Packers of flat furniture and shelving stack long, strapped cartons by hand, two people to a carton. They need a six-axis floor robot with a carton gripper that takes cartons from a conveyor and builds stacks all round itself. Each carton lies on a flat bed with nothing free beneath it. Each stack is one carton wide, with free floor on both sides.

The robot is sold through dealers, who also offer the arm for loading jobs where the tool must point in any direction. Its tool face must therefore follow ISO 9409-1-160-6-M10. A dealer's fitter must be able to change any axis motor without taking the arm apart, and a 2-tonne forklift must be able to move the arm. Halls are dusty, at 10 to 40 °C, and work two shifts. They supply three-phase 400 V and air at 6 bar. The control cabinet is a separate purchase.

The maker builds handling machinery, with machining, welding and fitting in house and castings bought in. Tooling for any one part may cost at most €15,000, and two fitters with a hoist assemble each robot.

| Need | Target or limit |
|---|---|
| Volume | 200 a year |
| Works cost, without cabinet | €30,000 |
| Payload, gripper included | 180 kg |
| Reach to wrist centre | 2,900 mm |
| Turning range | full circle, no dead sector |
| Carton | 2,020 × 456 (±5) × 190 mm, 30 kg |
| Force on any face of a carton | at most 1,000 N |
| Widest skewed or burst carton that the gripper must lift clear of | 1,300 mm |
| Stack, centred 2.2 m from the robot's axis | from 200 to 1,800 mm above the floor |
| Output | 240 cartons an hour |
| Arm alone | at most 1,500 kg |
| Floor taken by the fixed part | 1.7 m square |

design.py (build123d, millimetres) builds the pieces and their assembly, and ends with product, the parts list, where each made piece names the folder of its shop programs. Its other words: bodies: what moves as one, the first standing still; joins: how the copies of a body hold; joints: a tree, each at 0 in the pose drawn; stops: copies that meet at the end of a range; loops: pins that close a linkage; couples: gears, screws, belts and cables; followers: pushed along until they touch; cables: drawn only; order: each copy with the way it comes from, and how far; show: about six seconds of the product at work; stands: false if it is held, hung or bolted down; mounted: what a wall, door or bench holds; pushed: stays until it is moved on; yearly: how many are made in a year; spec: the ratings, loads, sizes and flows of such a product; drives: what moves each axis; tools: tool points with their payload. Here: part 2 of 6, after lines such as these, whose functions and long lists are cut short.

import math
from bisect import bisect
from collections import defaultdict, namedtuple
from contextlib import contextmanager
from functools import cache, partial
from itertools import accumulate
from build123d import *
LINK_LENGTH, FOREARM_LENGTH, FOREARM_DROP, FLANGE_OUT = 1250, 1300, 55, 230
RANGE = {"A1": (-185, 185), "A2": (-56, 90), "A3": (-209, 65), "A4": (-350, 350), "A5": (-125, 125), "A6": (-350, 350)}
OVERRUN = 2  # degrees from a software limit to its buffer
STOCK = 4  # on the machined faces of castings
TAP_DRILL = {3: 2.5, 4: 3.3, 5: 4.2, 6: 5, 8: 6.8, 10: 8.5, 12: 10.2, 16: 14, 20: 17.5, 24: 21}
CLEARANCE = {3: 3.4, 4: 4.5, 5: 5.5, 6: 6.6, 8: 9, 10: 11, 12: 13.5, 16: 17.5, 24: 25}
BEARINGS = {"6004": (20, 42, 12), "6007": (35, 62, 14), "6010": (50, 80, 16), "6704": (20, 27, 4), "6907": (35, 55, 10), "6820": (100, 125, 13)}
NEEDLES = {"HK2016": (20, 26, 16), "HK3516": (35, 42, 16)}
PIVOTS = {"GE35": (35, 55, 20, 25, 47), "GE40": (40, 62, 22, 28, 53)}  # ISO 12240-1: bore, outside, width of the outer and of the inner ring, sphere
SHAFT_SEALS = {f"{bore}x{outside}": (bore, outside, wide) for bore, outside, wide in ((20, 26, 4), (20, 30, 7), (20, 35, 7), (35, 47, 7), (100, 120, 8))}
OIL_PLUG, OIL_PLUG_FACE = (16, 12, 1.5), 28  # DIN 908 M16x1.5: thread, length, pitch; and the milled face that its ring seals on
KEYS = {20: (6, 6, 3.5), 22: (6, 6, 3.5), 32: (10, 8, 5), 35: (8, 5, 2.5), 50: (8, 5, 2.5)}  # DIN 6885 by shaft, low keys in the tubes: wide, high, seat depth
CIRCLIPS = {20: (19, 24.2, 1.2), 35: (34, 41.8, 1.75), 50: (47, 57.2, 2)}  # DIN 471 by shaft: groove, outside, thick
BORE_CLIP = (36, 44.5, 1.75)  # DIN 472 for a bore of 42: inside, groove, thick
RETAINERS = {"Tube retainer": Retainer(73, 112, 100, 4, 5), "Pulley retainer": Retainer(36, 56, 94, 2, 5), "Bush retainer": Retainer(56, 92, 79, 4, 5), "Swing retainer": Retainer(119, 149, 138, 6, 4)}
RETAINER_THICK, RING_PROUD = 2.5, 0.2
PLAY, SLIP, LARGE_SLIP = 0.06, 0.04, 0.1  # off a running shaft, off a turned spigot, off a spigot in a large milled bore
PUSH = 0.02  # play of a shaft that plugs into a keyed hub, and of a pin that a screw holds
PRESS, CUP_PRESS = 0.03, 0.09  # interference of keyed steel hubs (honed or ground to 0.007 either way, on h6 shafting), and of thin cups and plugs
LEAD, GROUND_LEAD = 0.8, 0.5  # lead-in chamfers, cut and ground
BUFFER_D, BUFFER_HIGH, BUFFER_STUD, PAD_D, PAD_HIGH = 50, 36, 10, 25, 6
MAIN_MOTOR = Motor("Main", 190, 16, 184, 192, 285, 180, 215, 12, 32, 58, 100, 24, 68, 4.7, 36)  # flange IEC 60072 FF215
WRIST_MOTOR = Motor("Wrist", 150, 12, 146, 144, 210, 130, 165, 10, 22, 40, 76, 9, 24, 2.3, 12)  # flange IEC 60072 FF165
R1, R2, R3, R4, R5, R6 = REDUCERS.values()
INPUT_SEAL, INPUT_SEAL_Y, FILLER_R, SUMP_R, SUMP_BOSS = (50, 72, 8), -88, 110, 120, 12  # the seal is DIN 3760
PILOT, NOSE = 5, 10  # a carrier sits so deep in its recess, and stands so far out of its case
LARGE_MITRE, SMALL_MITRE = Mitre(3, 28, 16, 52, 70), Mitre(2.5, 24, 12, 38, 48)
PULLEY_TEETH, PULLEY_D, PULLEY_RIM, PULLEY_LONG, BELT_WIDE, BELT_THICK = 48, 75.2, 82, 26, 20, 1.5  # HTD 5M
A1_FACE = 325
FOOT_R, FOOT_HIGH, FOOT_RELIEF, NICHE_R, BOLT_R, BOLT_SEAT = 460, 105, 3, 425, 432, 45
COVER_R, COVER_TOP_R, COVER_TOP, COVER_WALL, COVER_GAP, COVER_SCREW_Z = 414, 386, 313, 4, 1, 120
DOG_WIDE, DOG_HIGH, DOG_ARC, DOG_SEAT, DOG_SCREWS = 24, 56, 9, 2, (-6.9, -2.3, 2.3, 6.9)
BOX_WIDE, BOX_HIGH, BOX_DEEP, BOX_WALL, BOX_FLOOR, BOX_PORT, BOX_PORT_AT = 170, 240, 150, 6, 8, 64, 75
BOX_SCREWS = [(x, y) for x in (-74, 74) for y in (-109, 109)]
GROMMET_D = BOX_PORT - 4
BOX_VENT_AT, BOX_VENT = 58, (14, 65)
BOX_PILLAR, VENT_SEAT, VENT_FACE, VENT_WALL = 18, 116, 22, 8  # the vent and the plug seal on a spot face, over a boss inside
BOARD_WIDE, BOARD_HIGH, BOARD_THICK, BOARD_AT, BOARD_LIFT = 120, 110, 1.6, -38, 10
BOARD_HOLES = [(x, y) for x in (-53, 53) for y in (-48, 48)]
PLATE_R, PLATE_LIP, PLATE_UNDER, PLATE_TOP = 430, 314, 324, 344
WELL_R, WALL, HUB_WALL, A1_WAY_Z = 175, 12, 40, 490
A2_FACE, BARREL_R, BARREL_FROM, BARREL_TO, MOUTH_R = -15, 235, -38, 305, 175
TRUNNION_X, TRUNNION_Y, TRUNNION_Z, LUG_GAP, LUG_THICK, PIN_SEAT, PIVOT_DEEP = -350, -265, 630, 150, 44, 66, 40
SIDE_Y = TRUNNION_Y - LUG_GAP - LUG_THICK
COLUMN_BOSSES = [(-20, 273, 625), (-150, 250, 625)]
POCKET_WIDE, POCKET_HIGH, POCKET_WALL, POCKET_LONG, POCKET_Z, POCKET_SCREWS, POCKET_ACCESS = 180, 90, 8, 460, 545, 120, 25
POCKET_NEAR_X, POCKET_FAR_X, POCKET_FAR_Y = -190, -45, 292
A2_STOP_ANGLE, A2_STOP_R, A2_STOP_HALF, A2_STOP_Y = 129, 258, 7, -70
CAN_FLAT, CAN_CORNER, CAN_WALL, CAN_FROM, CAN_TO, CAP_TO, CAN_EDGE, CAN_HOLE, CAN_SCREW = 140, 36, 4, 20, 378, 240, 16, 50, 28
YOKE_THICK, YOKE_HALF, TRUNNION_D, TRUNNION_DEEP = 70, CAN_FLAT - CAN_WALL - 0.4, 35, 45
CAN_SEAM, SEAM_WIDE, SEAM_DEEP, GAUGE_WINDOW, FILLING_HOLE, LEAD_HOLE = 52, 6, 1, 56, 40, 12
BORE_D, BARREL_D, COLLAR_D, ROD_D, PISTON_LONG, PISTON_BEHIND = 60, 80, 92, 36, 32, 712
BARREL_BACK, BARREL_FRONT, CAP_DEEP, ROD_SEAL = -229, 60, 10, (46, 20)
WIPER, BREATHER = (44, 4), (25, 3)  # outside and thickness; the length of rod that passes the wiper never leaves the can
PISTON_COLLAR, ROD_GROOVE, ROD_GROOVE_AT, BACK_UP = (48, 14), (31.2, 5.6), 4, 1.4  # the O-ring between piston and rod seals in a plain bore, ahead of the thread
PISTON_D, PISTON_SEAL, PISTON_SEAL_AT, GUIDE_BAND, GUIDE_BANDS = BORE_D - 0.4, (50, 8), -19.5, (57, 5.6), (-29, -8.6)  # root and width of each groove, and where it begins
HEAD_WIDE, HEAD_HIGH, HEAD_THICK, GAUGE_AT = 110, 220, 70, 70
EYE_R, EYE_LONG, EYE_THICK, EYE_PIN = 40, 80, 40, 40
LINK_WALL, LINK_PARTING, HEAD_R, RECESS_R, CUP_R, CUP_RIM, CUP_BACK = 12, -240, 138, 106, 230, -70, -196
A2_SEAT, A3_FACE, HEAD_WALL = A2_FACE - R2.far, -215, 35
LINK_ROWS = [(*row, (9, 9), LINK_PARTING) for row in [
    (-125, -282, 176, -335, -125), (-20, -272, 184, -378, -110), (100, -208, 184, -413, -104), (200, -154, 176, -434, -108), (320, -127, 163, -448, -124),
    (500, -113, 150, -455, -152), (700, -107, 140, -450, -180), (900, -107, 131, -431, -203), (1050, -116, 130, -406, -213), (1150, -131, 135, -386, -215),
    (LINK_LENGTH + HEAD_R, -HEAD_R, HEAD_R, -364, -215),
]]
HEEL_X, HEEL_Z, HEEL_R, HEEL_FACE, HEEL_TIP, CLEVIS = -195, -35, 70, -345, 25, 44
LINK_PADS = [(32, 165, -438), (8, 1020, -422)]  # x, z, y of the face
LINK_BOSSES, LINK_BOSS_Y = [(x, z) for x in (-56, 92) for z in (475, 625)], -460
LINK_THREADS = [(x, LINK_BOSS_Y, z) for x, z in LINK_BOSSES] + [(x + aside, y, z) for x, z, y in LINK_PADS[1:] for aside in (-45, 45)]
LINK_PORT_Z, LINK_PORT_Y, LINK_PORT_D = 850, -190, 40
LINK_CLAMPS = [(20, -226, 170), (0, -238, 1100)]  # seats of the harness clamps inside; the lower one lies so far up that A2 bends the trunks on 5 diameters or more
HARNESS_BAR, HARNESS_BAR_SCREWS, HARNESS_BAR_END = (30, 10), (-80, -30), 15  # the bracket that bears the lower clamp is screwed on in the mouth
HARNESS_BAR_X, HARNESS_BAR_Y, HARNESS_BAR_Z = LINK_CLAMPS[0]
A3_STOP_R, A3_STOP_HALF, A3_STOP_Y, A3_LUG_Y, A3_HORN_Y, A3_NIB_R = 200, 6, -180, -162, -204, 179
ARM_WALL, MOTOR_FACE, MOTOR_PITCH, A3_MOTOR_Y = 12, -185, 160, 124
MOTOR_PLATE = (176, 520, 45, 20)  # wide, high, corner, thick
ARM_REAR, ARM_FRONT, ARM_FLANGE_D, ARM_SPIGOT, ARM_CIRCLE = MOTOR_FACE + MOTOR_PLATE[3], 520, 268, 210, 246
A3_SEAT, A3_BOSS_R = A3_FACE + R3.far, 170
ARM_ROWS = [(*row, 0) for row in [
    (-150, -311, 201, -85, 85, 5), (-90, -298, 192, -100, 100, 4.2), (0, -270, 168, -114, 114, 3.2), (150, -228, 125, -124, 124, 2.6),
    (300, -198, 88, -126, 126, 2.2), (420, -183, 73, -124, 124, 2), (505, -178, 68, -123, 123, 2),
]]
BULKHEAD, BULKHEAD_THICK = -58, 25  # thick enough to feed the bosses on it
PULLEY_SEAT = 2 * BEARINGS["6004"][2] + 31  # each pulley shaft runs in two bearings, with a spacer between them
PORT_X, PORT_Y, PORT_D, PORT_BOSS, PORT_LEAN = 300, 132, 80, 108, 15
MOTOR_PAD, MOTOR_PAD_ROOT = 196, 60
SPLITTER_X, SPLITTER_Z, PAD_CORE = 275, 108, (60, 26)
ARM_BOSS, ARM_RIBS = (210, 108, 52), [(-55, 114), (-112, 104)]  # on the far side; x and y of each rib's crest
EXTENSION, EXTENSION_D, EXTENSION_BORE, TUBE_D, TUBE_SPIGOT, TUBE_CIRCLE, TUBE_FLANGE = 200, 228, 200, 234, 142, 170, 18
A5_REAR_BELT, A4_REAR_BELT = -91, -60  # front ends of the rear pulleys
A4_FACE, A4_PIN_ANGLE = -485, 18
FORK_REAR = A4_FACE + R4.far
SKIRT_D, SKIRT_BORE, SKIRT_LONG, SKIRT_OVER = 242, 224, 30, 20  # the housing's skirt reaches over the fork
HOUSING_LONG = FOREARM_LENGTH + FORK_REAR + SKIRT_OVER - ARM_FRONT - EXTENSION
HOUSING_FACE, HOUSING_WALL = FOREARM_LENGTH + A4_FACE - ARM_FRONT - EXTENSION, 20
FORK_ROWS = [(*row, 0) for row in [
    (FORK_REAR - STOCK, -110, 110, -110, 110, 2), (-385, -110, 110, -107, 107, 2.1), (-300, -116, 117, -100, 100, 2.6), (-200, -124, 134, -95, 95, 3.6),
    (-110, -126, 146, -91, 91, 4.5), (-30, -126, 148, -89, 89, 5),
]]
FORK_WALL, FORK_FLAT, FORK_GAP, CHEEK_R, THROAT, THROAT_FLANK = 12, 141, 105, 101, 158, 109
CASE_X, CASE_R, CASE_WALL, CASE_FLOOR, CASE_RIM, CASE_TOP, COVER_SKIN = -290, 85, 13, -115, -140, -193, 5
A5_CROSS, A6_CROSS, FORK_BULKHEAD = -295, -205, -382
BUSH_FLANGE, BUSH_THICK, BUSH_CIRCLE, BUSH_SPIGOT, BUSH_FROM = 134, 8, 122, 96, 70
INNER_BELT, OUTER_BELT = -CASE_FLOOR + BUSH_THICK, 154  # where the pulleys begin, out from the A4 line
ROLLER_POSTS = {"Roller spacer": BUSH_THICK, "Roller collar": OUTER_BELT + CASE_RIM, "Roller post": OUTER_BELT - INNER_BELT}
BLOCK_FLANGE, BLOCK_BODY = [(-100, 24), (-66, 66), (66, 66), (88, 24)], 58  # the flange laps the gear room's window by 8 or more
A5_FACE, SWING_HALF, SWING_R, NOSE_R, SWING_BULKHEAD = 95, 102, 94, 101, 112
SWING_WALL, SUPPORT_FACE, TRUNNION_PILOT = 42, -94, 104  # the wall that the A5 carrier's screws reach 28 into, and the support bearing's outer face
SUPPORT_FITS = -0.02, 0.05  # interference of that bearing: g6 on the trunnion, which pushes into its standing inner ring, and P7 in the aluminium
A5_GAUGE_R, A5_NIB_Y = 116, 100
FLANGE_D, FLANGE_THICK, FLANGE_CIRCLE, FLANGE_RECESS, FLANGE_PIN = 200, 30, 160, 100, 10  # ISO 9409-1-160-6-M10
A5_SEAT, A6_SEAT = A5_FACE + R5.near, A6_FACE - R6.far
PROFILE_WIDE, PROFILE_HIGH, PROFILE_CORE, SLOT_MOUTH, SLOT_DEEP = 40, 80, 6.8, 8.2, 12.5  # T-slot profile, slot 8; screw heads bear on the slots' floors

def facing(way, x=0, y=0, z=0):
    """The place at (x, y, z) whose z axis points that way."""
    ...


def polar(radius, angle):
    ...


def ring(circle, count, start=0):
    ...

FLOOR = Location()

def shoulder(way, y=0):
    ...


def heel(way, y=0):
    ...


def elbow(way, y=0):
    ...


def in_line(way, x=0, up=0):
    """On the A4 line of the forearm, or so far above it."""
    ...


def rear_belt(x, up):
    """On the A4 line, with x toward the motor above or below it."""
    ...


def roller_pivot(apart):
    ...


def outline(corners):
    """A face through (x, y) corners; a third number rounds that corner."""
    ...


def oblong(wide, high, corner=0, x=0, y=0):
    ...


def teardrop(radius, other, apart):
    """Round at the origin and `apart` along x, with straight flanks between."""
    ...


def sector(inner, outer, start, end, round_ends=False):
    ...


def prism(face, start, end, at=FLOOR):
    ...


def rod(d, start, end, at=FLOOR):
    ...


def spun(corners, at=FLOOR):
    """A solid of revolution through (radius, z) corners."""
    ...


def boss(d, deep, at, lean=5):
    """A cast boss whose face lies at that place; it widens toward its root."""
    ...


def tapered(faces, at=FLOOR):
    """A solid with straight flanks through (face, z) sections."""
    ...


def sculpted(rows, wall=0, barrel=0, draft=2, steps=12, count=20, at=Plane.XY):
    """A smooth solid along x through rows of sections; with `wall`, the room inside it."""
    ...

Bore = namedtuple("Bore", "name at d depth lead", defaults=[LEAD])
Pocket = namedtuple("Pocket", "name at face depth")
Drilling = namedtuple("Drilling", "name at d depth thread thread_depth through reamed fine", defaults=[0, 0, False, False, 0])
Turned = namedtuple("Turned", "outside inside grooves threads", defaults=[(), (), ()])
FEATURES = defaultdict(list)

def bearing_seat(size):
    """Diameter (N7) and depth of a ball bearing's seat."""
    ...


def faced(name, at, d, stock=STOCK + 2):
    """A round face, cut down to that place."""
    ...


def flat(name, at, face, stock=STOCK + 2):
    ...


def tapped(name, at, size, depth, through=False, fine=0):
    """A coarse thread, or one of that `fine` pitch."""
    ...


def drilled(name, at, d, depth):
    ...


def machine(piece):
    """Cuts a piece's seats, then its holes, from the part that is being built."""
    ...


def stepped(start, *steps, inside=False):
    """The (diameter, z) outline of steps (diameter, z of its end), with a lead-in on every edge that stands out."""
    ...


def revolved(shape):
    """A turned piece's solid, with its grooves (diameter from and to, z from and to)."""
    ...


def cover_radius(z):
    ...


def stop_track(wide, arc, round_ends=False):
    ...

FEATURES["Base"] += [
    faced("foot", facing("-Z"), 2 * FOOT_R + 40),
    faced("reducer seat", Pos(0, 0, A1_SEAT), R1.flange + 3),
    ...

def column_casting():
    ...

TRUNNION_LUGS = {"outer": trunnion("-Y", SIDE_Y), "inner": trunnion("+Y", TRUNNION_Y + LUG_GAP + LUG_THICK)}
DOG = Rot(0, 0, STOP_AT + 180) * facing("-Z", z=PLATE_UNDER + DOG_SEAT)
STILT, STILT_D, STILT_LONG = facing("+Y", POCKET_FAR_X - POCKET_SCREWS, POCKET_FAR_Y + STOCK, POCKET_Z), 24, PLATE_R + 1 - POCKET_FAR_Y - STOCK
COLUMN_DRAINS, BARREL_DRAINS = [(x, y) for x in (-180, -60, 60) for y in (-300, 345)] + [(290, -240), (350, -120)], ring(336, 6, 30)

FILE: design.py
FEATURES["Column"] += [
    faced("hub", facing("-Z", z=A1_FACE - PILOT), 2 * WELL_R + 36),
    Bore("A1 carrier recess", facing("-Z", z=A1_FACE - PILOT), R1.output, PILOT),
    flat("A1 motor seat", Pos(0, 0, A1_FACE + HUB_WALL), outline([(98, -130, 20), (44, -160, 40), (-160, -160, 158), (-160, 160, 158), (44, 160, 40), (98, 130, 20)])),
    Bore("A1 motor pilot", Pos(0, 0, A1_FACE + HUB_WALL), MAIN_MOTOR.spigot, HUB_WALL + 1),
    Pocket("A1 oil way", facing("-Z", 0, 14 - FILLER_R, A1_FACE), oblong(24, 48, 11), 4),
    faced("shoulder face", shoulder("-Y", A2_FACE - PILOT), R2.output + 36),
    Bore("A2 carrier recess", shoulder("-Y", A2_FACE - PILOT), R2.output, PILOT),
    faced("A2 motor seat", shoulder("+Y", A2_FACE + HUB_WALL), 280),
    Bore("A2 motor pilot", shoulder("+Y", A2_FACE + HUB_WALL), MAIN_MOTOR.spigot, HUB_WALL + 1),
    flat("A1 dog seat", DOG, stop_track(DOG_WIDE + 4, DOG_ARC, True), DOG_SEAT),
    *[feature for name, lug in TRUNNION_LUGS.items() for feature in (
        faced(f"{name} trunnion face", lug, PIN_SEAT),
        Bore(f"{name} trunnion seat", lug, PIVOTS["GE35"][1], PIVOT_DEEP),
        Bore(f"{name} trunnion way", lug, PIVOTS["GE35"][1] - 6, LUG_THICK + 1, 0))],
    *[tapped("accessory threads", facing("+Y", *spot), 8, 10) for spot in COLUMN_BOSSES],
    flat("near fork pocket seat", facing("-Y", POCKET_NEAR_X, SIDE_Y, POCKET_Z), oblong(POCKET_LONG + 60, POCKET_HIGH + 2, 12), 4),
    faced("stilt", STILT, STILT_D + 6, STILT_LONG + 1),
    *[faced("far fork pocket seats", facing("+Y", POCKET_FAR_X + side * POCKET_SCREWS, POCKET_FAR_Y, POCKET_Z), 64) for side in (1, -1)],
    *[drilled("drains", facing("-Z", x, y, PLATE_UNDER), 7, 24) for x, y in COLUMN_DRAINS],
    *[drilled("drains", shoulder("-Y", A2_FACE + 3) * Pos(x, y), 7, 24) for x, y in BARREL_DRAINS],
]


@cache
def make_column():
    with BuildPart() as column:
        add(column_casting())
        machine("Column")
    return column.part


ALONG_LINK = Plane((0, 0, 0), (0, 0, 1), (0, 1, 0))
LINK_PLUG = facing("-Y", y=CUP_BACK - 6) * Pos(*polar(184, -55))


def stop_gap(radius):
    """Degrees from a buffer's seat to the lug that meets it, at the software limit."""
    return OVERRUN + math.degrees(math.atan2(BUFFER_HIGH, radius - BUFFER_D / 2))


@cache
def link_arm_outside():
    with BuildPart() as outside:
        add(sculpted(LINK_ROWS, barrel=HEAD_R, steps=20, count=40, at=ALONG_LINK))
        for x, z, y in LINK_PADS:
            add(tapered([(oblong(132, 50, 10), -20), (oblong(120, 38, 6), 0)], facing("-Y", x, y, z)))
        for x, z in LINK_BOSSES:
            add(rod(24, 300, -LINK_BOSS_Y, facing("-Y", x, 0, z)))
        add(boss(LINK_PORT_D + 22, 18, facing("+Y", 0, LINK_PORT_Y, LINK_PORT_Z), 12))
        add(prism(sector(A3_STOP_R - 18, A3_STOP_R + 20, -90 - A3_STOP_HALF, -90 + A3_STOP_HALF), -A3_LUG_Y, 222, elbow("-Y")))  # lug for the A3 buffers
    return outside.part


@cache
def link_arm_room():
    return sculpted([(-140, *LINK_ROWS[0][1:]), *LINK_ROWS[1:-1], (LINK_LENGTH - 55, -133, 133, -376, *LINK_ROWS[-1][4:])], LINK_WALL, steps=16, count=30, at=ALONG_LINK)


@cache
def link_arm_casting():
    with BuildPart() as casting:
        add(link_arm_outside())
        add(link_arm_room(), mode=Mode.SUBTRACT)
        add(rod(2 * HEEL_R - 30, -TRUNNION_Y, -HEEL_FACE + 30, heel("-Y")))
        with BuildSketch(Plane.XZ):  # the arched mouth
            add(outline([(-330, HEEL_Z), (HEEL_X, HEEL_Z), (HEEL_X + 40, HEEL_Z - 55), (-30, 5, 160), (110, 12, 90), (185, -100), (260, -100), (260, -200), (-330, -200)]))
            with Locations((HEEL_X, HEEL_Z)):
                Circle(HEEL_R, mode=Mode.SUBTRACT)
        extrude(amount=500, mode=Mode.SUBTRACT)
        add(prism(oblong(80, 80, 8, HEEL_X - 88, HEEL_Z - 38), 100, 345, facing("-Y")), mode=Mode.SUBTRACT)  # the rear wall ends square between the cheeks
        add(spun([(0, CUP_BACK - 8), (CUP_R - 6, CUP_BACK, 22), (CUP_R, CUP_RIM, 5), (0, CUP_RIM)], facing("+Y") * Rot(0, 0, 90)))
        add(boss(OIL_PLUG_FACE - 2, 14, LINK_PLUG * Pos(0, 0, STOCK), 10))
        add(rod(64, 190, -TRUNNION_Y, heel("-Y")))
        add(spun([(0, -TRUNNION_Y), (EYE_PIN / 2 - STOCK, -TRUNNION_Y), (EYE_PIN / 2 - STOCK, STOCK - HEEL_FACE), (34, STOCK - HEEL_FACE), (34, 420), (0, 420)], heel("-Y")), mode=Mode.SUBTRACT)
        add(prism(outline([(-340, -130), (-135, -130), (-135, 30, 30), (-205, 165, 20), (-340, 165)]), -TRUNNION_Y - CLEVIS / 2, -TRUNNION_Y + CLEVIS / 2, facing("-Y")), mode=Mode.SUBTRACT)
        for limit, side in zip(RANGE["A2"], (-1, 1)):  # lugs for the A2 buffers
            face = A2_STOP_ANGLE + limit + side * (A2_STOP_HALF + stop_gap(A2_STOP_R))
            add(prism(sector(CUP_R - 14, A2_STOP_R + 20, *sorted((face, face + 10 * side))), 46, 125, facing("-Y")))
        bore, back = R2.body / 2 - STOCK, A2_FACE - R2.length - 12
        add(spun([(0, back - 10), (CUP_R - 22, back - 3, 14), (CUP_R - 22, A2_SEAT - 48, 12), (bore, A2_SEAT - 30), (bore, A2_SEAT + STOCK), (R2.flange / 2 + 8, A2_SEAT + STOCK, 3),
                  (R2.flange / 2 + 10, CUP_RIM + 30), (0, CUP_RIM + 30)], facing("+Y")), mode=Mode.SUBTRACT)
        add(rod(2 * HEAD_R - 14, A3_FACE - HEAD_WALL - 2, A3_FACE + PILOT + STOCK, elbow("+Y")))
        add(tapered([(teardrop(RECESS_R, 60, 85), -A3_FACE + HEAD_WALL + STOCK), (teardrop(RECESS_R + 6, 66, 105), 420)], elbow("-Y") * Rot(0, 0, -90)), mode=Mode.SUBTRACT)
        add(boss(124, 24, elbow("-Y", A3_FACE - HEAD_WALL - 22), 10))
        add(boss(96, 46, elbow("-Y", A3_FACE - HEAD_WALL), 14), mode=Mode.SUBTRACT)
        for spot in [*[(HARNESS_BAR_X, HARNESS_BAR_Y + HARNESS_BAR[1], z) for z in HARNESS_BAR_SCREWS], LINK_CLAMPS[1]]:
            add(boss(26, 17, facing("-Y", *spot), 10))
    return casting.part


FEATURES["Link arm"] += [
    faced("A2 reducer seat", facing("+Y", y=A2_SEAT), R2.flange + 5),
    Bore("A2 reducer bore", facing("+Y", y=A2_SEAT), R2.body, 40),
    faced("elbow face", elbow("+Y", A3_FACE + PILOT), 2 * HEAD_R),
    Bore("A3 carrier recess", elbow("+Y", A3_FACE + PILOT), R3.output, PILOT),
    *[faced("A3 screw seats", elbow("-Y", A3_FACE - HEAD_WALL) * Pos(x, y), 30) for x, y in ring(R3.out_circle, 12, 15)],
    faced("heel recess", heel("-Y", HEEL_FACE), 76, 50),
    Bore("heel pin bore", heel("-Y", HEEL_FACE), EYE_PIN, -HEEL_FACE + TRUNNION_Y),
    Drilling("heel pin tip", heel("-Y", TRUNNION_Y + CLEVIS / 2), HEEL_TIP, 34, reamed=True),
    *[drilled("drains", facing("-Y", *spot), TAP_DRILL[8], 50) for spot in LINK_THREADS],
    *[drilled("drains", facing("+Y", x, -90 - z / 10, z), TAP_DRILL[8], 50) for x, _, z in LINK_THREADS],
    *[tapped("accessory threads", facing("-Y", *spot), 8, 14) for spot in LINK_THREADS],
]


@cache
def make_link_arm():
    with BuildPart() as link_arm:
        add(link_arm_casting())
        machine("Link arm")
    return link_arm.part


A3_STOP_FACES = [-90 + limit + side * (A3_STOP_HALF + stop_gap(A3_STOP_R)) + 360 * (side < 0) for limit, side in zip(RANGE["A3"][::-1], (1, -1))]
ARM_CLAMP = facing("-Y", 450, -122, 20) * Rot(0, 0, -20)
REAR_ROLLER_SEATS = [rear_belt(x, up) * roller_pivot(MOTOR_PITCH) for x, up in ((A4_REAR_BELT, 1), (A5_REAR_BELT + ROLLER_POSTS["Roller post"], -1))]
BULKHEAD_SEATS = [in_line("-X", BULKHEAD + RING_PROUD, up) for up in (0, MOTOR_PITCH, -MOTOR_PITCH)]
RETAINER_EARS = [seat * Pos(x, y) for seat in BULKHEAD_SEATS[1:] for x, y in ring(RETAINERS["Pulley retainer"].circle, 2)]


def motor_pad(y):
    """The outline of the A3 motor's pad at that height."""
    wider = 10 * (PORT_Y + STOCK - y) / (PORT_Y + STOCK - MOTOR_PAD_ROOT)
    return oblong(MOTOR_PAD + 2 * wider, MOTOR_PAD + 2 * wider, 26 + 0.8 * wider)


@cache
def forearm_outside():
    wide, high, corner, _ = MOTOR_PLATE
    with BuildPart() as outside:
        add(sculpted(ARM_ROWS, at=Plane.XZ))
        add(prism(oblong(wide, high, corner), ARM_REAR - 2 * STOCK, ARM_REAR + 26, in_line("+X")))
        add(spun([(0, ARM_FRONT - 50), (115, ARM_FRONT - 50), (ARM_FLANGE_D / 2, ARM_FRONT - 30, 8), (ARM_FLANGE_D / 2, ARM_FRONT + STOCK), (0, ARM_FRONT + STOCK)], in_line("+X")))
        add(spun([(0, -A3_SEAT + STOCK), (A3_BOSS_R, -A3_SEAT + STOCK), (A3_BOSS_R + 3, 78, 20), (120, 30), (0, 30)], facing("-Y")))
        add(spun([(0, 0), (64, 0), (60, 130, 500), (16, 310), (0, 310)], Pos(120, -92, -42) * Rot(0, 2, 0) * facing("+X")))  # rib that runs out of the boss
        add(prism(sector(A3_STOP_R - 24, A3_STOP_R + 24, *A3_STOP_FACES), 128, -A3_HORN_Y, facing("-Y")))  # horn for the A3 buffers
        add(prism(sector(A3_BOSS_R - 3, A3_NIB_R, -94, -86), 135, 180, facing("-Y")))  # nib for the zero notch
        add(prism(sector(A3_BOSS_R - 10, A3_STOP_R, *A3_STOP_FACES), 128, 152, facing("-Y")))
        add(tapered([(motor_pad(y), y) for y in (MOTOR_PAD_ROOT, PORT_Y + STOCK)], facing("+Y")))
        add(boss(PORT_BOSS, 30, facing("+Y", PORT_X, PORT_Y + STOCK, -FOREARM_DROP), PORT_LEAN))
        add(tapered([(oblong(124, 56, 12), -40), (oblong(112, 44, 8), 0)], Pos(SPLITTER_X, 0, SPLITTER_Z)))
        add(boss(30, 45, ARM_CLAMP, 10))
        add(boss(24, 32, facing("+Y", *ARM_BOSS), 10))
        for x, y in ARM_RIBS:  # under the A3 motor's pad
            add(tapered([(oblong(26, 150, 12), -24), (oblong(10, 130, 4), 0)], Pos(x, y - 3, -160) * Rot(-4, 0, 0) * facing("+Y")))
    return outside.part


@cache
def forearm_room():
    with BuildPart() as room:
        add(sculpted(ARM_ROWS, ARM_WALL, at=Plane.XZ))
        add(Solid.make_box(ARM_FRONT - 44 - ARM_REAR - 28, 400, 800, Plane((ARM_REAR + 28, -200, -400))), mode=Mode.INTERSECT)
        add(prism(oblong(400, 800), BULKHEAD + STOCK + 1, BULKHEAD + BULKHEAD_THICK, in_line("+X")), mode=Mode.SUBTRACT)  # clear of the belts' edges
        for d, seat in [(RETAINERS["Tube retainer"].outside + 2, BULKHEAD_SEATS[0]), *[(18, seat) for seat in REAR_ROLLER_SEATS + RETAINER_EARS]]:
            add(boss(d, 14, seat * Pos(0, 0, STOCK)), mode=Mode.SUBTRACT)
        for seat in BULKHEAD_SEATS[1:]:
            add(rod(58, -PULLEY_SEAT - 6, STOCK, seat), mode=Mode.SUBTRACT)
            add(rod(28, -PULLEY_SEAT - 10, 10, seat))
        add(rod(R3.body + 34, 74, 200, facing("-Y")), mode=Mode.SUBTRACT)
        add(prism(oblong(116, 440, 40), ARM_REAR - 10, ARM_REAR + 40, in_line("+X")))
        add(rod(ARM_SPIGOT - 2 * STOCK, ARM_FRONT - 60, ARM_FRONT + 10, in_line("+X")))
        add(rod(64, BULKHEAD - 10, BULKHEAD + 30, in_line("+X")))
        add(spun([(0, 60), (32, 60), (32, 88), (R3.body / 2 + 4, 88, 8), (R3.body / 2 + 4, 120), (R3.body / 2 - STOCK, 130), (R3.body / 2 - STOCK, 175), (0, 175)], facing("-Y")))
        add(spun([(0, 60), (34, 60), (34, A3_MOTOR_Y - 14), (MAIN_MOTOR.spigot / 2 - STOCK, A3_MOTOR_Y - 9), (MAIN_MOTOR.spigot / 2 - STOCK, 140), (0, 140)], facing("+Y")))
        add(rod(PORT_D - 2 * STOCK, 80, PORT_Y + 10, facing("+Y", PORT_X, 0, -FOREARM_DROP)))
        add(tapered([(oblong(*(size + 8 for size in PAD_CORE), 12), -50), (oblong(*PAD_CORE, 8), -ARM_WALL - 1)], Pos(SPLITTER_X + 8, 0, SPLITTER_Z)))  # the splitter's pad is cored out between its screws
    return room.part


@cache
def forearm_casting():
    return forearm_outside() - forearm_room()


# The forearm is screwed down by these to be milled; the holes in the A3 oil room are plugged afterwards
BULKHEAD_HOLES = [in_line("-X", BULKHEAD + STOCK + 1) * Pos(x, y) for x, y in ring(160, 2, 90)]
ELBOW_HOLES = [facing("-Y", y=INPUT_SEAL_Y) * Pos(x, y) for x, y in (polar(52, angle) for angle in (-100, 0, 100))]
FEATURES["Forearm"] += [
    *[drilled("fixture holes", at, 7, BULKHEAD_THICK - STOCK - 1) for at in BULKHEAD_HOLES],
    *[drilled("fixture holes", at * side, TAP_DRILL[8], 30) for at in ELBOW_HOLES for side in (FLOOR, facing("-Z", z=INPUT_SEAL_Y - A3_MOTOR_Y + 10))],
    flat("rear face", in_line("-X", ARM_REAR), oblong(MOTOR_PLATE[0] + 4, MOTOR_PLATE[1] + 20, MOTOR_PLATE[2]), 10),
    *[feature for seat, size, face, deep in zip(BULKHEAD_SEATS, ("6010", "6004", "6004"), (116, 64, 64), (BEARINGS["6010"][2], PULLEY_SEAT, PULLEY_SEAT)) for feature in (
        faced("bulkhead faces", seat, face),
        Bore("bulkhead bearing seats", seat, bearing_seat(size)[0], deep - RING_PROUD),
        Bore("bulkhead ways", seat * Pos(0, 0, RING_PROUD - deep), BEARINGS[size][1] - 8, 10, 0))],
    *[faced("bulkhead retainer seats", seat * Pos(x, y), 24) for seat in BULKHEAD_SEATS[1:] for x, y in ring(RETAINERS["Pulley retainer"].circle - 4, 2)],
    *[flat("bulkhead roller seats", seat, oblong(30, 28, 12, 0, -3)) for seat in REAR_ROLLER_SEATS],
    faced("front face", in_line("+X", ARM_FRONT), ARM_FLANGE_D + 10),
    Bore("extension pilot", in_line("+X", ARM_FRONT), ARM_SPIGOT, PILOT + 2),
    faced("A3 reducer seat", facing("-Y", y=A3_SEAT), R3.flange + 5),
    Bore("A3 reducer bore", facing("-Y", y=A3_SEAT), R3.body, 38),
    Bore("A3 seal seat", facing("-Y", y=INPUT_SEAL_Y), *INPUT_SEAL[1:]),
    faced("A3 motor seat", facing("+Y", y=A3_MOTOR_Y), 270, 14),
    Bore("A3 motor pilot", facing("+Y", y=A3_MOTOR_Y), MAIN_MOTOR.spigot, 6),
    tapped("accessory thread", facing("+Y", *ARM_BOSS), 8, 12),
    faced("port face", facing("+Y", PORT_X, PORT_Y, -FOREARM_DROP), PORT_D + 36),
    Bore("port", facing("+Y", PORT_X, PORT_Y, -FOREARM_DROP), PORT_D, 14),
]


@cache
def make_forearm():
    with BuildPart() as forearm:
        add(forearm_casting())
        machine("Forearm")
    return forearm.part


THROAT_ANGLE = 180 - RANGE["A5"][1] - OVERRUN
FORK_CLAMP = Pos(-250, -60, 118) * Rot(0, 0, 80)
A5_BELT = facing("-Y", y=-OUTER_BELT) * Rot(0, 0, 180)
FORK_PLUG = facing("-Z", A5_CROSS, 0, -106)  # A4 turns it up to fill the gear room, and down to drain it


def throat(more=0):
    """The gap in which the swing housing turns."""
    sin, cos = polar(1, THROAT_ANGLE)[::-1]
    low, far = ((THROAT + more) * sin - THROAT_FLANK - more) / cos, (THROAT_FLANK + more + 140 * cos) / sin
    side = outline([(150, -140), (150, 140), (-far, 140), (-THROAT - more, low, 30), (-THROAT - more, -low, 30), (-far, -140)])
    return prism(side, -FORK_GAP - more, FORK_GAP + more, facing("-Y"))


def belt_case(less=0):
    return teardrop(CHEEK_R - less, CASE_R - less, CASE_X)


def block_flange(more=0):
    side = [(x + math.copysign(more, x), y + more, 14) for x, y in BLOCK_FLANGE]
    return outline([*side, *[(x, -y, corner) for x, y, corner in side[::-1]]])


@cache
def fork_casting():
    with BuildPart() as casting:
        add(sculpted(FORK_ROWS))
        split(bisect_by=Plane.XZ.offset(-FORK_FLAT))
        add(tapered([(belt_case(22), 45), (belt_case(), FORK_GAP - 12), (belt_case(), -CASE_RIM + STOCK)], facing("-Y")))
        add(rod(2 * CHEEK_R, FORK_GAP - 10, A5_SEAT + STOCK, facing("+Y")))
        add(boss(30, 40, FORK_CLAMP, 10))
        add(boss(OIL_PLUG_FACE - 2, 14, FORK_PLUG, 10))
        add(throat(), mode=Mode.SUBTRACT)
        gear_room = sculpted(FORK_ROWS, FORK_WALL) & Solid.make_box(-FORK_BULKHEAD - 18 - THROAT - 6, 206, 300, Plane((FORK_BULKHEAD + 18, -96, -150)))
        add(gear_room - throat(10), mode=Mode.SUBTRACT)
        add(spun([(0, FORK_REAR - 10), (R4.body / 2 - STOCK, FORK_REAR - 10), (R4.body / 2 - STOCK, FORK_BULKHEAD - STOCK, 5), (BUSH_SPIGOT / 2 - STOCK, FORK_BULKHEAD - STOCK),
                  (BUSH_SPIGOT / 2 - STOCK, FORK_BULKHEAD + 25), (0, FORK_BULKHEAD + 25)], facing("+X")), mode=Mode.SUBTRACT)
        add(prism(belt_case(CASE_WALL), -CASE_FLOOR + 3, 160, facing("-Y")), mode=Mode.SUBTRACT)
        add(boss(22, 28, A5_BELT * roller_pivot(-A5_CROSS) * Pos(0, 0, STOCK - ROLLER_POSTS["Roller collar"]), 3))  # bears the A5 roller between the runs of the A6 belt
        add(prism(teardrop(47, 35, A6_CROSS - A5_CROSS), 50, 130, facing("-Y", A5_CROSS)), mode=Mode.SUBTRACT)
        add(rod(R5.body - 2 * STOCK, 90, 170, facing("+Y")), mode=Mode.SUBTRACT)
        add(rod(2 * CHEEK_R + 6, A5_SEAT + STOCK, 170, facing("+Y")), mode=Mode.SUBTRACT)
        add(rod(TRUNNION_PILOT - 2 * STOCK, 90, 130, facing("-Y")), mode=Mode.SUBTRACT)
    return casting.part


BLOCK_SEAT = facing("-Y", (A5_CROSS + A6_CROSS) / 2, CASE_FLOOR)
CASE_DRAINS = [facing("-Y", y=CASE_FLOOR - 3) * Pos(x, y) for x, y in ring(147, 3)]  # oil that passes a seal runs out here, and not onto the belts
FEATURES["Wrist fork"] += [
    faced("A4 reducer seat", facing("-X", FORK_REAR), 240),
    Bore("A4 reducer bore", facing("-X", FORK_REAR), R4.body, R4.length - R4.far + 2),
    faced("bulkhead", facing("-X", FORK_BULKHEAD), BUSH_FLANGE + 6),
    Bore("bulkhead bore", facing("-X", FORK_BULKHEAD), BUSH_SPIGOT, 20),
    flat("cover face", facing("-Y", y=CASE_RIM), belt_case(-10)),
    flat("bearing block seat", BLOCK_SEAT, block_flange(1.5), 4),
    faced("roller seat", facing("-Y", A6_CROSS, CASE_FLOOR) * roller_pivot(-A6_CROSS), 23, 4),
    faced("trunnion seat", facing("-Y", y=CASE_FLOOR), BUSH_FLANGE + 2, 4),
    *[Drilling("drains", at, 6, 3 - CASE_FLOOR - FORK_GAP, through=True, reamed=True) for at in CASE_DRAINS],
    faced("A5 reducer seat", facing("+Y", y=A5_SEAT), 2 * CHEEK_R + 4),
    Bore("A5 reducer bore", facing("+Y", y=A5_SEAT), R5.body, A5_SEAT - FORK_GAP + 1),
    Bore("trunnion bore", facing("+Y", y=-FORK_GAP), TRUNNION_PILOT, -CASE_FLOOR - FORK_GAP + 1),  # bored through the reducer's bore, in line with it
]


@cache
def make_wrist_fork():
    with BuildPart() as fork:
        add(fork_casting())
        machine("Wrist fork")
    return fork.part


@cache
def swing_casting():
    end = SWING_HALF + STOCK
    with BuildPart() as casting:
        add(spun([(0, -end), (SWING_R - 12, -end), (SWING_R + 2, 0, 500), (SWING_R - 12, end), (0, end)], facing("+Y")))
        add(spun([(0, 0), (74, 0), (84, 85, 80), (NOSE_R, 128, 30), (NOSE_R, A6_SEAT + STOCK), (0, A6_SEAT + STOCK)], facing("+X")))
        add(boss(OIL_PLUG_FACE - 2, 12, SWING_PLUG, 10))
        add(prism(oblong(56, 16, 4, 20 - A5_GAUGE_R), A5_NIB_Y - 18, A5_NIB_Y, facing("+Y")))  # nib for the zero notch
        add(spun([(0, -end), (54, -end), (54, -70), (SWING_R - 20, -68, 8), (SWING_R - 10, 0, 300), (SWING_R - 18, A5_FACE - SWING_WALL, 10), (0, A5_FACE - SWING_WALL)], facing("+Y")), mode=Mode.SUBTRACT)
        add(spun([(0, 20), (51, 20), (52, 58), (61, 76), (62, SWING_BULKHEAD - 18, 8), (BUSH_SPIGOT / 2 - STOCK, SWING_BULKHEAD - 18), (BUSH_SPIGOT / 2 - STOCK, SWING_BULKHEAD + STOCK),
                  (R6.body / 2 - STOCK, SWING_BULKHEAD + STOCK, 5), (R6.body / 2 - STOCK, A6_SEAT + STOCK), (0, A6_SEAT + STOCK)], facing("+X")), mode=Mode.SUBTRACT)
    return casting.part


SWING_PLUG = facing("-X", -SWING_R - 4)
SWING_HOLES = [facing("+Y", y=A5_FACE - 6) * Pos(x, y) for x, y in ring(64, 3)]  # it is screwed down by these to be milled; the A5 carrier closes them
SWING_COUNTERBORE, DRILL_POINT = 16, 0.3
FEATURES["Swing housing"] += [
    *[feature for at in SWING_HOLES for feature in (faced("fixture counterbores", at, SWING_COUNTERBORE, 18), drilled("fixture holes", at, CLEARANCE[6], SWING_WALL - 6))],
    faced("A6 reducer seat", facing("+X", A6_SEAT), 2 * NOSE_R + 16),
    Bore("A6 reducer bore", facing("+X", A6_SEAT), R6.body, R6.length - R6.far + 2),
    faced("bulkhead", facing("+X", SWING_BULKHEAD), BUSH_FLANGE + 6),
    Bore("bulkhead bore", facing("+X", SWING_BULKHEAD), BUSH_SPIGOT, 20),
    faced("carrier side", facing("+Y", y=SWING_HALF), 2 * SWING_R - 10),
    Bore("A5 carrier recess", facing("+Y", y=SWING_HALF), R5.output, SWING_HALF - A5_FACE),
    Bore("A5 shaft bearing seat", facing("+Y", y=A5_FACE), bearing_seat("6004")[0], BEARINGS["6004"][2] + 1),
    Bore("A5 shaft seal seat", facing("+Y", y=A5_FACE - BEARINGS["6004"][2] - 1), SHAFT_SEALS["20x35"][1], SWING_WALL - 11),
    faced("trunnion side", facing("-Y", y=-SWING_HALF), 2 * SWING_R - 10),
    Bore("retainer recess", facing("-Y", y=-SWING_HALF), RETAINERS["Swing retainer"].outside + 2, SWING_HALF + SUPPORT_FACE + RING_PROUD, 0),
    Bore("trunnion bearing seat", facing("-Y", y=SUPPORT_FACE + RING_PROUD), BEARINGS["6820"][1] - SUPPORT_FITS[1], BEARINGS["6820"][2] - RING_PROUD),
    Bore("trunnion seal seat", facing("-Y", y=SUPPORT_FACE + BEARINGS["6820"][2]), SHAFT_SEALS["100x120"][1], 12),
]


@cache
def make_swing_housing():
    with BuildPart() as housing:
        add(swing_casting())
        machine("Swing housing")
        add([spun([(0, 0), (SWING_COUNTERBORE / 2, 0), (0, -DRILL_POINT * SWING_COUNTERBORE)], at) for at in SWING_HOLES], mode=Mode.SUBTRACT)
    return housing.part


COVER_SCREWS = [(CHEEK_R - CASE_WALL / 2 - 1, 0), (CASE_X - CASE_R + CASE_WALL / 2 + 1, 0),
                *[(x, side * (CHEEK_R + (CASE_R - CHEEK_R) * x / CASE_X - CASE_WALL / 2 - 1)) for x in (-10, -145, -280) for side in (1, -1)]]
COVER_DEEP, COVER_LUG = CASE_RIM - CASE_TOP, 14


@cache
def belt_cover_casting():
    with BuildPart() as casting:
        add(tapered([(belt_case(), -STOCK), (belt_case(3), COVER_DEEP)]))
        fillet(casting.edges().group_by(Axis.Z)[-1], 30)
        with BuildPart(mode=Mode.SUBTRACT) as room:
            add(tapered([(belt_case(CASE_WALL + 3), -STOCK), (belt_case(CASE_WALL + 7), COVER_DEEP - COVER_SKIN - 1)]))
            fillet(room.edges().group_by(Axis.Z)[-1], 16)
    return casting.part


FEATURES["Belt cover"] += [flat("joint face", facing("-Z"), belt_case(-10)), *[
    flat("screw notches", Pos(x, y, COVER_LUG) * Rot(0, 0, math.copysign(90, y) if y else 180 * (x < 0)), oblong(26, 15, 6, 6), COVER_DEEP - COVER_LUG) for x, y in COVER_SCREWS]]

@cache
def make_belt_cover():
    with BuildPart() as cover:
        add(belt_cover_casting())
        machine("Belt cover")
    return cover.part


@cache
def junction_box_casting():
    top = BOX_DEEP + STOCK
    with BuildPart() as casting:
        add(tapered([(oblong(BOX_WIDE - 8, BOX_HIGH - 8, 12), 0), (oblong(BOX_WIDE, BOX_HIGH, 16), top)]))
        with BuildPart(mode=Mode.SUBTRACT):
            add(tapered([(oblong(BOX_WIDE - 10 - 2 * BOX_WALL, BOX_HIGH - 10 - 2 * BOX_WALL, 8), BOX_FLOOR), (oblong(BOX_WIDE - 2 * BOX_WALL, BOX_HIGH - 2 * BOX_WALL, 10), top)]))
            add([rod(BOX_PILLAR, 0, top + 1, Pos(x, y)) for x, y in BOX_SCREWS], mode=Mode.SUBTRACT)  # they run down to the floor, from where they are fed
            add(boss(VENT_FACE, 5, facing("+Y", 0, VENT_WALL - VENT_SEAT, BOX_VENT_AT), 30), mode=Mode.SUBTRACT)
            add([boss(7, BOARD_LIFT + 1, Pos(x, y + BOARD_AT, BOX_FLOOR + BOARD_LIFT), 12) for x, y in BOARD_HOLES], mode=Mode.SUBTRACT)
        add(spun([(0, 0), (GROMMET_D / 2, 0), (GROMMET_D / 2 + 1, BOX_FLOOR), (0, BOX_FLOOR)], Pos(0, BOX_PORT_AT)), mode=Mode.SUBTRACT)
    return casting.part


BOX_CROWN = facing("-Y", 0, -VENT_SEAT, BOX_VENT_AT)
FEATURES["Junction box"] += [flat("lid face", Pos(0, 0, BOX_DEEP), oblong(BOX_WIDE + 30, BOX_HIGH + 30, 36)), faced("vent face", BOX_CROWN, VENT_FACE, STOCK)]


@cache
def make_junction_box():
    with BuildPart() as box:
        add(junction_box_casting())
        machine("Junction box")
    return box.part


# ================================================================ Plastic covers
def cover_cone(less, more=0):
    low, high = FOOT_HIGH + 0.5 - more, COVER_TOP + more
    return spun([(0, low), (cover_radius(low) - less, low), (cover_radius(high) - less, high), (0, high)], Rot(0, 0, -90))


@cache
def make_base_cover():
    with BuildPart() as cover:
        add(cover_cone(0))
        add(cover_cone(COVER_WALL), mode=Mode.SUBTRACT)
        split(bisect_by=Plane.XZ.offset(-COVER_GAP), keep=Keep.BOTTOM)
        machine("Base cover")
    return cover.part


CAN_FACETS = (60, 120, 240, 300)


def can_outline(less=0):
    return outline([(x, y, CAN_CORNER - less) for x, y in ring(2 * (CAN_FLAT - less) / math.cos(math.pi / 6), 6, 30)])


def can_body(start, end, less=0):
    with BuildPart() as can:
        extrude(Pos(0, 0, start) * can_outline(less), amount=end - less - start)
        fillet(can.edges().group_by(Axis.Z)[-1], CAN_EDGE - less)
    return can.part


def balancer_cover(piece, end):
    with BuildPart() as cover:
        add(can_body(CAN_FROM, end))
        add(can_body(CAN_FROM, end, CAN_WALL), mode=Mode.SUBTRACT)
        machine(piece)
    return cover.part


OIL_WAY = BARREL_FRONT + 8
LEAD_EXIT = Rot(0, 0, 240) * facing("+X", CAN_FLAT, -35, OIL_WAY)
FEATURES["Balancer can"] += [
    Bore("rod hole", Pos(0, 0, CAN_TO), CAN_HOLE, CAN_WALL + 2, 0),
    Bore("gauge window", facing("+X", CAN_FLAT, GAUGE_AT, OIL_WAY), GAUGE_WINDOW, 42, 0),  # it looks over the column's far wall
    Bore("filling hole", facing("+Y", 0, 157, OIL_WAY), FILLING_HOLE, 20, 0),
    drilled("lead hole", LEAD_EXIT, LEAD_HOLE, CAN_WALL),
]
for cover_name, cover_end, up in (("Balancer can", CAN_TO, 1), ("Balancer cap", CAP_TO, -1)):
    seam = oblong(SEAM_WIDE, cover_end - CAN_FROM - 2 * CAN_EDGE, 2.5)
    FEATURES[cover_name] += [Pocket("seam", facing("-X", -CAN_FLAT, up * CAN_SEAM, (CAN_FROM + cover_end - CAN_EDGE) / 2), seam, SEAM_DEEP)]


def make_balancer_can():
    return balancer_cover("Balancer can", CAN_TO)


def make_balancer_cap():
    return balancer_cover("Balancer cap", CAP_TO)


# ================================================================ Turned pieces
ROD_LONG, ROD_THREAD, ROD_END = PISTON_BEHIND - PISTON_LONG / 2 - EYE_LONG, 24, 32
ROD_NECK = (20, 6)
PIN_HEAD, PIN_TIP, PIN_END_PLAY, HEEL_HEAD = 58, 32, 0.5, (72, 6)
PIVOT_MIDDLE = PIVOT_DEEP - PIVOTS["GE35"][2] / 2
BARREL_SPIGOT, COLLAR_THICK = 76, 8
TRUNNION_LONG = LUG_GAP + LUG_THICK + PIN_END_PLAY - YOKE_HALF
A5_CAP_RING, A5_CAP_TOP, NOSE_RING_WEB = 30, 46, 10
SHAFT_D, A5_TUBE, A4_TUBE, A6_SLEEVE = 20, (35, BEARINGS["6704"][1] + PUSH), (50, 41.4), (35, 25.4)  # ground shafting; the A5 tube comes honed
LARGE_TOE, SMALL_TOE, SHAFT_END, A5_TUBE_TAIL, A5_SHAFT_TIP, A6_SHAFT_TIP = 33, 23, 3.5, 4.7, 139, 165
CUP_D, CUP_GRIP, CUP_LIP, A5_TUBE_END, CUP_SEAT = 50, 14, 6, 18, 7  # the cup on the A5 tube that bears the A6 shaft, from the apex of the A5 gears
SHAFT_REAR, CUP_FRONT = MOTOR_FACE + WRIST_MOTOR.reach + 2, CUP_SEAT - BEARINGS["6004"][2]
A5_APEX, A4_TUBE_TIP, A6_SHAFT_FRONT = FOREARM_LENGTH + A5_CROSS, FOREARM_LENGTH + A4_FACE + 45, FOREARM_LENGTH + A6_CROSS - SMALL_TOE
A5_BEARING_REAR, BUSH_REACH = A5_APEX - LARGE_MITRE.back - BEARINGS["6007"][2], A5_CROSS - LARGE_MITRE.back - FORK_BULKHEAD


def ground_shaft(start, end, d=SHAFT_D, bore=0, clip=None, clips_behind=(), lead=LEAD):
    """A shaft with a circlip's groove that begins at `clip`, and others that end at `clips_behind`."""
    root, _, thick = CIRCLIPS[d]
    starts = [*filter(None, [clip]), *[z - thick - 0.1 for z in clips_behind]]
    outside = [(d - 2 * lead, start), (d, start + lead), (d, end - lead), (d - 2 * lead, end)]
    return Turned(outside, [(bore, start), (bore, end)] if bore else (), [(root, d + 2, z, z + thick + 0.1) for z in starts])


def two_seats(start, end, size, way):
    seat, wide = bearing_seat(size)
    return stepped(start, (seat, start + wide), (way, end - wide), (seat, end), inside=True)


TURNED = {
    # counterbalance
    "Balancer barrel": Turned(stepped(BARREL_BACK, (BARREL_D, YOKE_THICK / 2), (COLLAR_D - 1, YOKE_THICK / 2 + COLLAR_THICK), (BARREL_SPIGOT - SLIP, BARREL_FRONT - 0.5)),
                              [(BORE_D + 2, BARREL_BACK), (BORE_D + 2, BARREL_BACK + CAP_DEEP + 1), (BORE_D, BARREL_BACK + CAP_DEEP + 4), (BORE_D, BARREL_FRONT - 3.5), (BORE_D + 2, BARREL_FRONT - 0.5)],
                              [(BARREL_SPIGOT - 4.8, BARREL_SPIGOT + 2, 49, 53)]),
    "Barrel plug": Turned(stepped(-5, (BARREL_D, 0), (BORE_D + 2 + 2 * PRESS, CAP_DEEP)), stepped(-5, (BREATHER[0], -1), (BREATHER[0] - 5, CAP_DEEP), inside=True)),
    "Piston": Turned(stepped(-PISTON_LONG, (PISTON_D, 0), PISTON_COLLAR), [(ROD_THREAD, -PISTON_LONG), (ROD_THREAD, PISTON_COLLAR[1])],
                     [(root, BORE_D + 2, z, z + wide) for (root, wide), z in ((PISTON_SEAL, PISTON_SEAL_AT), *[(GUIDE_BAND, z) for z in GUIDE_BANDS])],
                     [(ROD_THREAD, 0, -PISTON_LONG, False)]),
    "Piston rod": Turned(stepped(-ROD_END, (ROD_THREAD, 0), (ROD_D, ROD_LONG), (ROD_THREAD, ROD_LONG + ROD_END)), (),
                         [(ROD_NECK[0], 26, -ROD_NECK[1], 0), (ROD_NECK[0], 26, ROD_LONG, ROD_LONG + ROD_NECK[1]), (ROD_GROOVE[0], ROD_D + 2, ROD_GROOVE_AT, ROD_GROOVE_AT + ROD_GROOVE[1])],
                         [(ROD_THREAD, -ROD_END, -ROD_NECK[1], True), (ROD_THREAD, ROD_LONG + ROD_END, ROD_LONG + ROD_NECK[1], True)]),  # both threads get thread lock
    "Trunnion pin": Turned(stepped(-8, (PIN_HEAD, 0), (TRUNNION_D + 5, PIVOT_MIDDLE - PIVOTS["GE35"][3] / 2), (TRUNNION_D - SLIP, TRUNNION_LONG), (PIN_TIP - PUSH, TRUNNION_LONG + TRUNNION_DEEP))),
    "Heel pin": Turned(stepped(-HEEL_HEAD[1], (HEEL_HEAD[0], 0), (EYE_PIN - SLIP, TRUNNION_Y - HEEL_FACE + CLEVIS / 2 - 1), (HEEL_TIP - SLIP, TRUNNION_Y - HEEL_FACE + CLEVIS / 2 + 28))),
    # forearm
    "Arm extension": Turned(stepped(-PILOT, (ARM_SPIGOT - LARGE_SLIP, 0), (ARM_FLANGE_D, TUBE_FLANGE), (EXTENSION_D, EXTENSION), (TUBE_SPIGOT - SLIP, EXTENSION + PILOT)),
                            stepped(-PILOT, (EXTENSION_BORE, EXTENSION - TUBE_FLANGE), (128, EXTENSION + PILOT), inside=True)),
    "Wrist housing": Turned(stepped(0, (TUBE_D, HOUSING_LONG - SKIRT_LONG), (SKIRT_D, HOUSING_LONG)),
                            stepped(0, (TUBE_SPIGOT, HOUSING_FACE - HOUSING_WALL), (72, HOUSING_FACE), (R4.output, HOUSING_FACE + PILOT), (R4.flange + 4, HOUSING_LONG - SKIRT_OVER - 2),
                                    (SKIRT_BORE, HOUSING_LONG), inside=True),
                            [(TUBE_SPIGOT - 20, 206, 34, 66)]),
    # drive shafts
    "Pulley shaft": ground_shaft(SHAFT_REAR, BULKHEAD + PULLEY_SEAT + SHAFT_END, clip=BULKHEAD + PULLEY_SEAT),
    "A4 drive tube": ground_shaft(A4_REAR_BELT - PULLEY_LONG, A4_TUBE_TIP, *A4_TUBE, clip=BULKHEAD + BEARINGS["6010"][2]),
    "A5 drive tube": ground_shaft(A5_REAR_BELT - PULLEY_LONG - A5_TUBE_TAIL, A5_APEX - A5_TUBE_END, *A5_TUBE, A5_REAR_BELT, (A5_REAR_BELT - PULLEY_LONG, A5_BEARING_REAR), GROUND_LEAD),
    "A6 drive shaft": ground_shaft(SHAFT_REAR, A6_SHAFT_FRONT, clips_behind=[A5_APEX - CUP_SEAT], lead=GROUND_LEAD),
    "Bearing cup": Turned(stepped(CUP_FRONT - CUP_LIP, (CUP_D, A5_TUBE_END + CUP_GRIP)),
                          stepped(CUP_FRONT - CUP_LIP, (bearing_seat("6004")[0], CUP_SEAT), (36, CUP_SEAT + 3), (SHAFT_SEALS["20x30"][1], A5_TUBE_END), (A5_TUBE[0] - 2 * PRESS, A5_TUBE_END + CUP_GRIP), inside=True),
                          [(*BORE_CLIP[:2], CUP_FRONT - BORE_CLIP[2] - 0.1, CUP_FRONT)]),
    # wrist
    "A5 cross shaft": ground_shaft(LARGE_TOE, OUTER_BELT + PULLEY_LONG + SHAFT_END, clip=OUTER_BELT + PULLEY_LONG),
    "A6 cross shaft": ground_shaft(SMALL_TOE, INNER_BELT + PULLEY_LONG + SHAFT_END, clip=INNER_BELT + PULLEY_LONG),
    "A5 input shaft": ground_shaft(-A5_SHAFT_TIP, OUTER_BELT + PULLEY_LONG + SHAFT_END, clip=OUTER_BELT + PULLEY_LONG),
    "A6 sleeve shaft": ground_shaft(LARGE_TOE, INNER_BELT + PULLEY_LONG + SHAFT_END, *A6_SLEEVE, clip=INNER_BELT + PULLEY_LONG),
    "A6 input shaft": ground_shaft(LARGE_TOE, A6_SHAFT_TIP, clip=SWING_BULKHEAD + BUSH_THICK),
    "Gear spacer": Turned(stepped(SMALL_MITRE.back, (27, BUSH_FROM)), [(20.5, SMALL_MITRE.back), (20.5, BUSH_FROM)]),
    "Thrust sleeve": Turned(stepped(SMALL_MITRE.back, (27, A6_CROSS - A5_CROSS + CUP_FRONT)), [(20.5, SMALL_MITRE.back), (20.5, A6_CROSS - A5_CROSS + CUP_FRONT)]),
    "Pulley spacer": Turned(stepped(INNER_BELT, (27, OUTER_BELT)), [(20.5, INNER_BELT), (20.5, OUTER_BELT)]),
    **{piece: Turned(stepped(0, (18, high)), [(CLEARANCE[6], 0), (CLEARANCE[6], high)]) for piece, high in ROLLER_POSTS.items()},
    "Tube bush": Turned(stepped(-BUSH_THICK, (BUSH_FLANGE, 0), (BUSH_SPIGOT - SLIP, BUSH_REACH - RING_PROUD)),
                        stepped(-BUSH_THICK, (SHAFT_SEALS["35x47"][1], 0), (54, BUSH_REACH - BEARINGS["6007"][2]), (bearing_seat("6007")[0], BUSH_REACH - RING_PROUD), inside=True)),
    "A6 bush": Turned(stepped(BUSH_FROM, (60, SWING_BULKHEAD - 16), (BUSH_SPIGOT - SLIP, SWING_BULKHEAD), (BUSH_FLANGE, SWING_BULKHEAD + BUSH_THICK)),
                      two_seats(BUSH_FROM, SWING_BULKHEAD + BUSH_THICK, "6004", SHAFT_SEALS["20x35"][1])),
    "Wrist trunnion": Turned(stepped(BUSH_FROM, (BEARINGS["6820"][0] + SUPPORT_FITS[0], 0.5 - SUPPORT_FACE), (TRUNNION_PILOT - LARGE_SLIP, -CASE_FLOOR), (BUSH_FLANGE, INNER_BELT)),
                             two_seats(BUSH_FROM, INNER_BELT, "6907", SHAFT_SEALS["35x47"][1])),
    # wrist, outside
    "A5 cap": Turned([(2 * CHEEK_R, R5.near - R5.far + 1), (2 * CHEEK_R, A5_CAP_RING - 3), (2 * CHEEK_R - 5, A5_CAP_RING), (158, A5_CAP_RING), (146, A5_CAP_TOP)],
                     stepped(R5.near - R5.far + 1, (R5.flange + 1, 0), (R5.body + 0.5, 28), (110, 41), (0, A5_CAP_TOP), inside=True)),
    "Nose ring": Turned(stepped(R6.near - R6.far + 1, (2 * NOSE_R, R6.near - 1)), stepped(R6.near - R6.far + 1, (R6.flange + 1, 0), (R6.body + 0.5, NOSE_RING_WEB), (R6.flange + 1, R6.near - 1), inside=True)),
    "Tool flange": Turned(stepped(-PILOT, (R6.output + 9, 0), (FLANGE_D, FLANGE_THICK)), stepped(-PILOT, (R6.output, 0), (40, FLANGE_THICK - 8), (FLANGE_RECESS, FLANGE_THICK), inside=True)),
    "Centring ring": Turned(stepped(-7, (FLANGE_RECESS - 0.1, 7.8)), stepped(-7, (84, 7.8), inside=True)),
}
FEATURES["Piston"] += [Bore("sealing bore", Pos(0, 0, PISTON_COLLAR[1]), ROD_D + SLIP, PISTON_COLLAR[1])]
FEATURES["A4 drive tube"] += [Bore("needle seat", facing("-Z", z=A4_REAR_BELT - PULLEY_LONG), *NEEDLES["HK3516"][1:], 0)]
FEATURES["A6 sleeve shaft"] += [Bore("needle seat", Pos(0, 0, INNER_BELT + PULLEY_LONG + SHAFT_END), *NEEDLES["HK2016"][1:], 0),
                                Bore("seal seat", facing("-Z", z=LARGE_TOE), *SHAFT_SEALS["20x26"][1:], 0)]


def key_face(d, length):
    wide, run = KEYS[d][0], length - KEYS[d][0]
    return Rot(0, 0, 90) * Pos(-run / 2, 0) * teardrop(wide / 2, wide / 2, run)


def keyway_top(d):
    return d / 2 + KEYS[d][1] - KEYS[d][2] + 0.3


def keyed_bore(d, start, end, over=-PRESS):
    return rod(d + over, start, end).fuse(prism(oblong(keyway_top(d), KEYS[d][0], 0, keyway_top(d) / 2), start, end))


def lead_in(d, at):
    """The chamfer at the mouth of a bore."""
    return spun([(0, 0), (d / 2 + LEAD, 0), (d / 2 - LEAD, -2 * LEAD), (0, -2 * LEAD)], at)


@cache
def turned(piece):
    with BuildPart() as part:
        add(revolved(TURNED[piece]))
        machine(piece)
    return part.part


def make_balancer_barrel():
    return turned("Balancer barrel")


def make_barrel_plug():
    return turned("Barrel plug")


def make_piston():
    return turned("Piston")


def make_piston_rod():
    return turned("Piston rod")


def make_trunnion_pin():
    return turned("Trunnion pin")


def make_heel_pin():
    return turned("Heel pin")


def make_arm_extension():
    return turned("Arm extension")


def make_wrist_housing():
    return turned("Wrist housing")


def make_pulley_shaft():
    return turned("Pulley shaft")


def make_a4_drive_tube():
    return turned("A4 drive tube")


def make_a5_drive_tube():
    return turned("A5 drive tube")


def make_a6_drive_shaft():
    return turned("A6 drive shaft")


def make_a5_cross_shaft():
    return turned("A5 cross shaft")


def make_a6_cross_shaft():
    return turned("A6 cross shaft")


def make_a5_input_shaft():
    return turned("A5 input shaft")


def make_a6_sleeve_shaft():
    return turned("A6 sleeve shaft")


def make_a6_input_shaft():
    return turned("A6 input shaft")


def make_gear_spacer():
    return turned("Gear spacer")


def make_thrust_sleeve():
    return turned("Thrust sleeve")


def make_pulley_spacer():
    return turned("Pulley spacer")


def make_roller_spacer():
    return turned("Roller spacer")


def make_roller_collar():
    return turned("Roller collar")


def make_roller_post():
    return turned("Roller post")


def make_bearing_cup():
    return turned("Bearing cup")


def make_tube_bush():
    return turned("Tube bush")


def make_a6_bush():
    return turned("A6 bush")


def make_wrist_trunnion():
    return turned("Wrist trunnion")


def make_a5_cap():
    return turned("A5 cap")


def make_nose_ring():
    return turned("Nose ring")


def make_tool_flange():
    return turned("Tool flange")


def make_centring_ring():
    return turned("Centring ring")


# ================================================================ Sawn pieces, along z
def t_slot_profile():
    """The corners of the gripper's profile, and those of its chamber."""
    slot = [(-SLOT_MOUTH / 2, 0), (-SLOT_MOUTH / 2, 4.5), (-10, 4.5), (-10, 7), (-4.5, SLOT_DEEP), (4.5, SLOT_DEEP), (10, 7), (10, 4.5), (SLOT_MOUTH / 2, 4.5), (SLOT_MOUTH / 2, 0)]
    w, h, corners = PROFILE_WIDE / 2, PROFILE_HIGH / 2, []
    for turn, half, out, middles in ((0, w, h, [0]), (90, h, w, [-w, w]), (180, w, h, [0]), (270, h, w, [-w, w])):
        side = [(2 - half, -out), *[(middle + u, v - out) for middle in middles for u, v in slot], (half - 2, -out)]
        cos, sin = (round(v) for v in polar(1, turn))
        corners += [(u * cos - v * sin, u * sin + v * cos) for u, v in side]
    return corners, [(-17, -7), (-9, -7), (-4, -12), (4, -12), (9, -7), (17, -7), (17, 7), (9, 7), (4, 12), (-4, 12), (-9, 7), (-17, 7)]
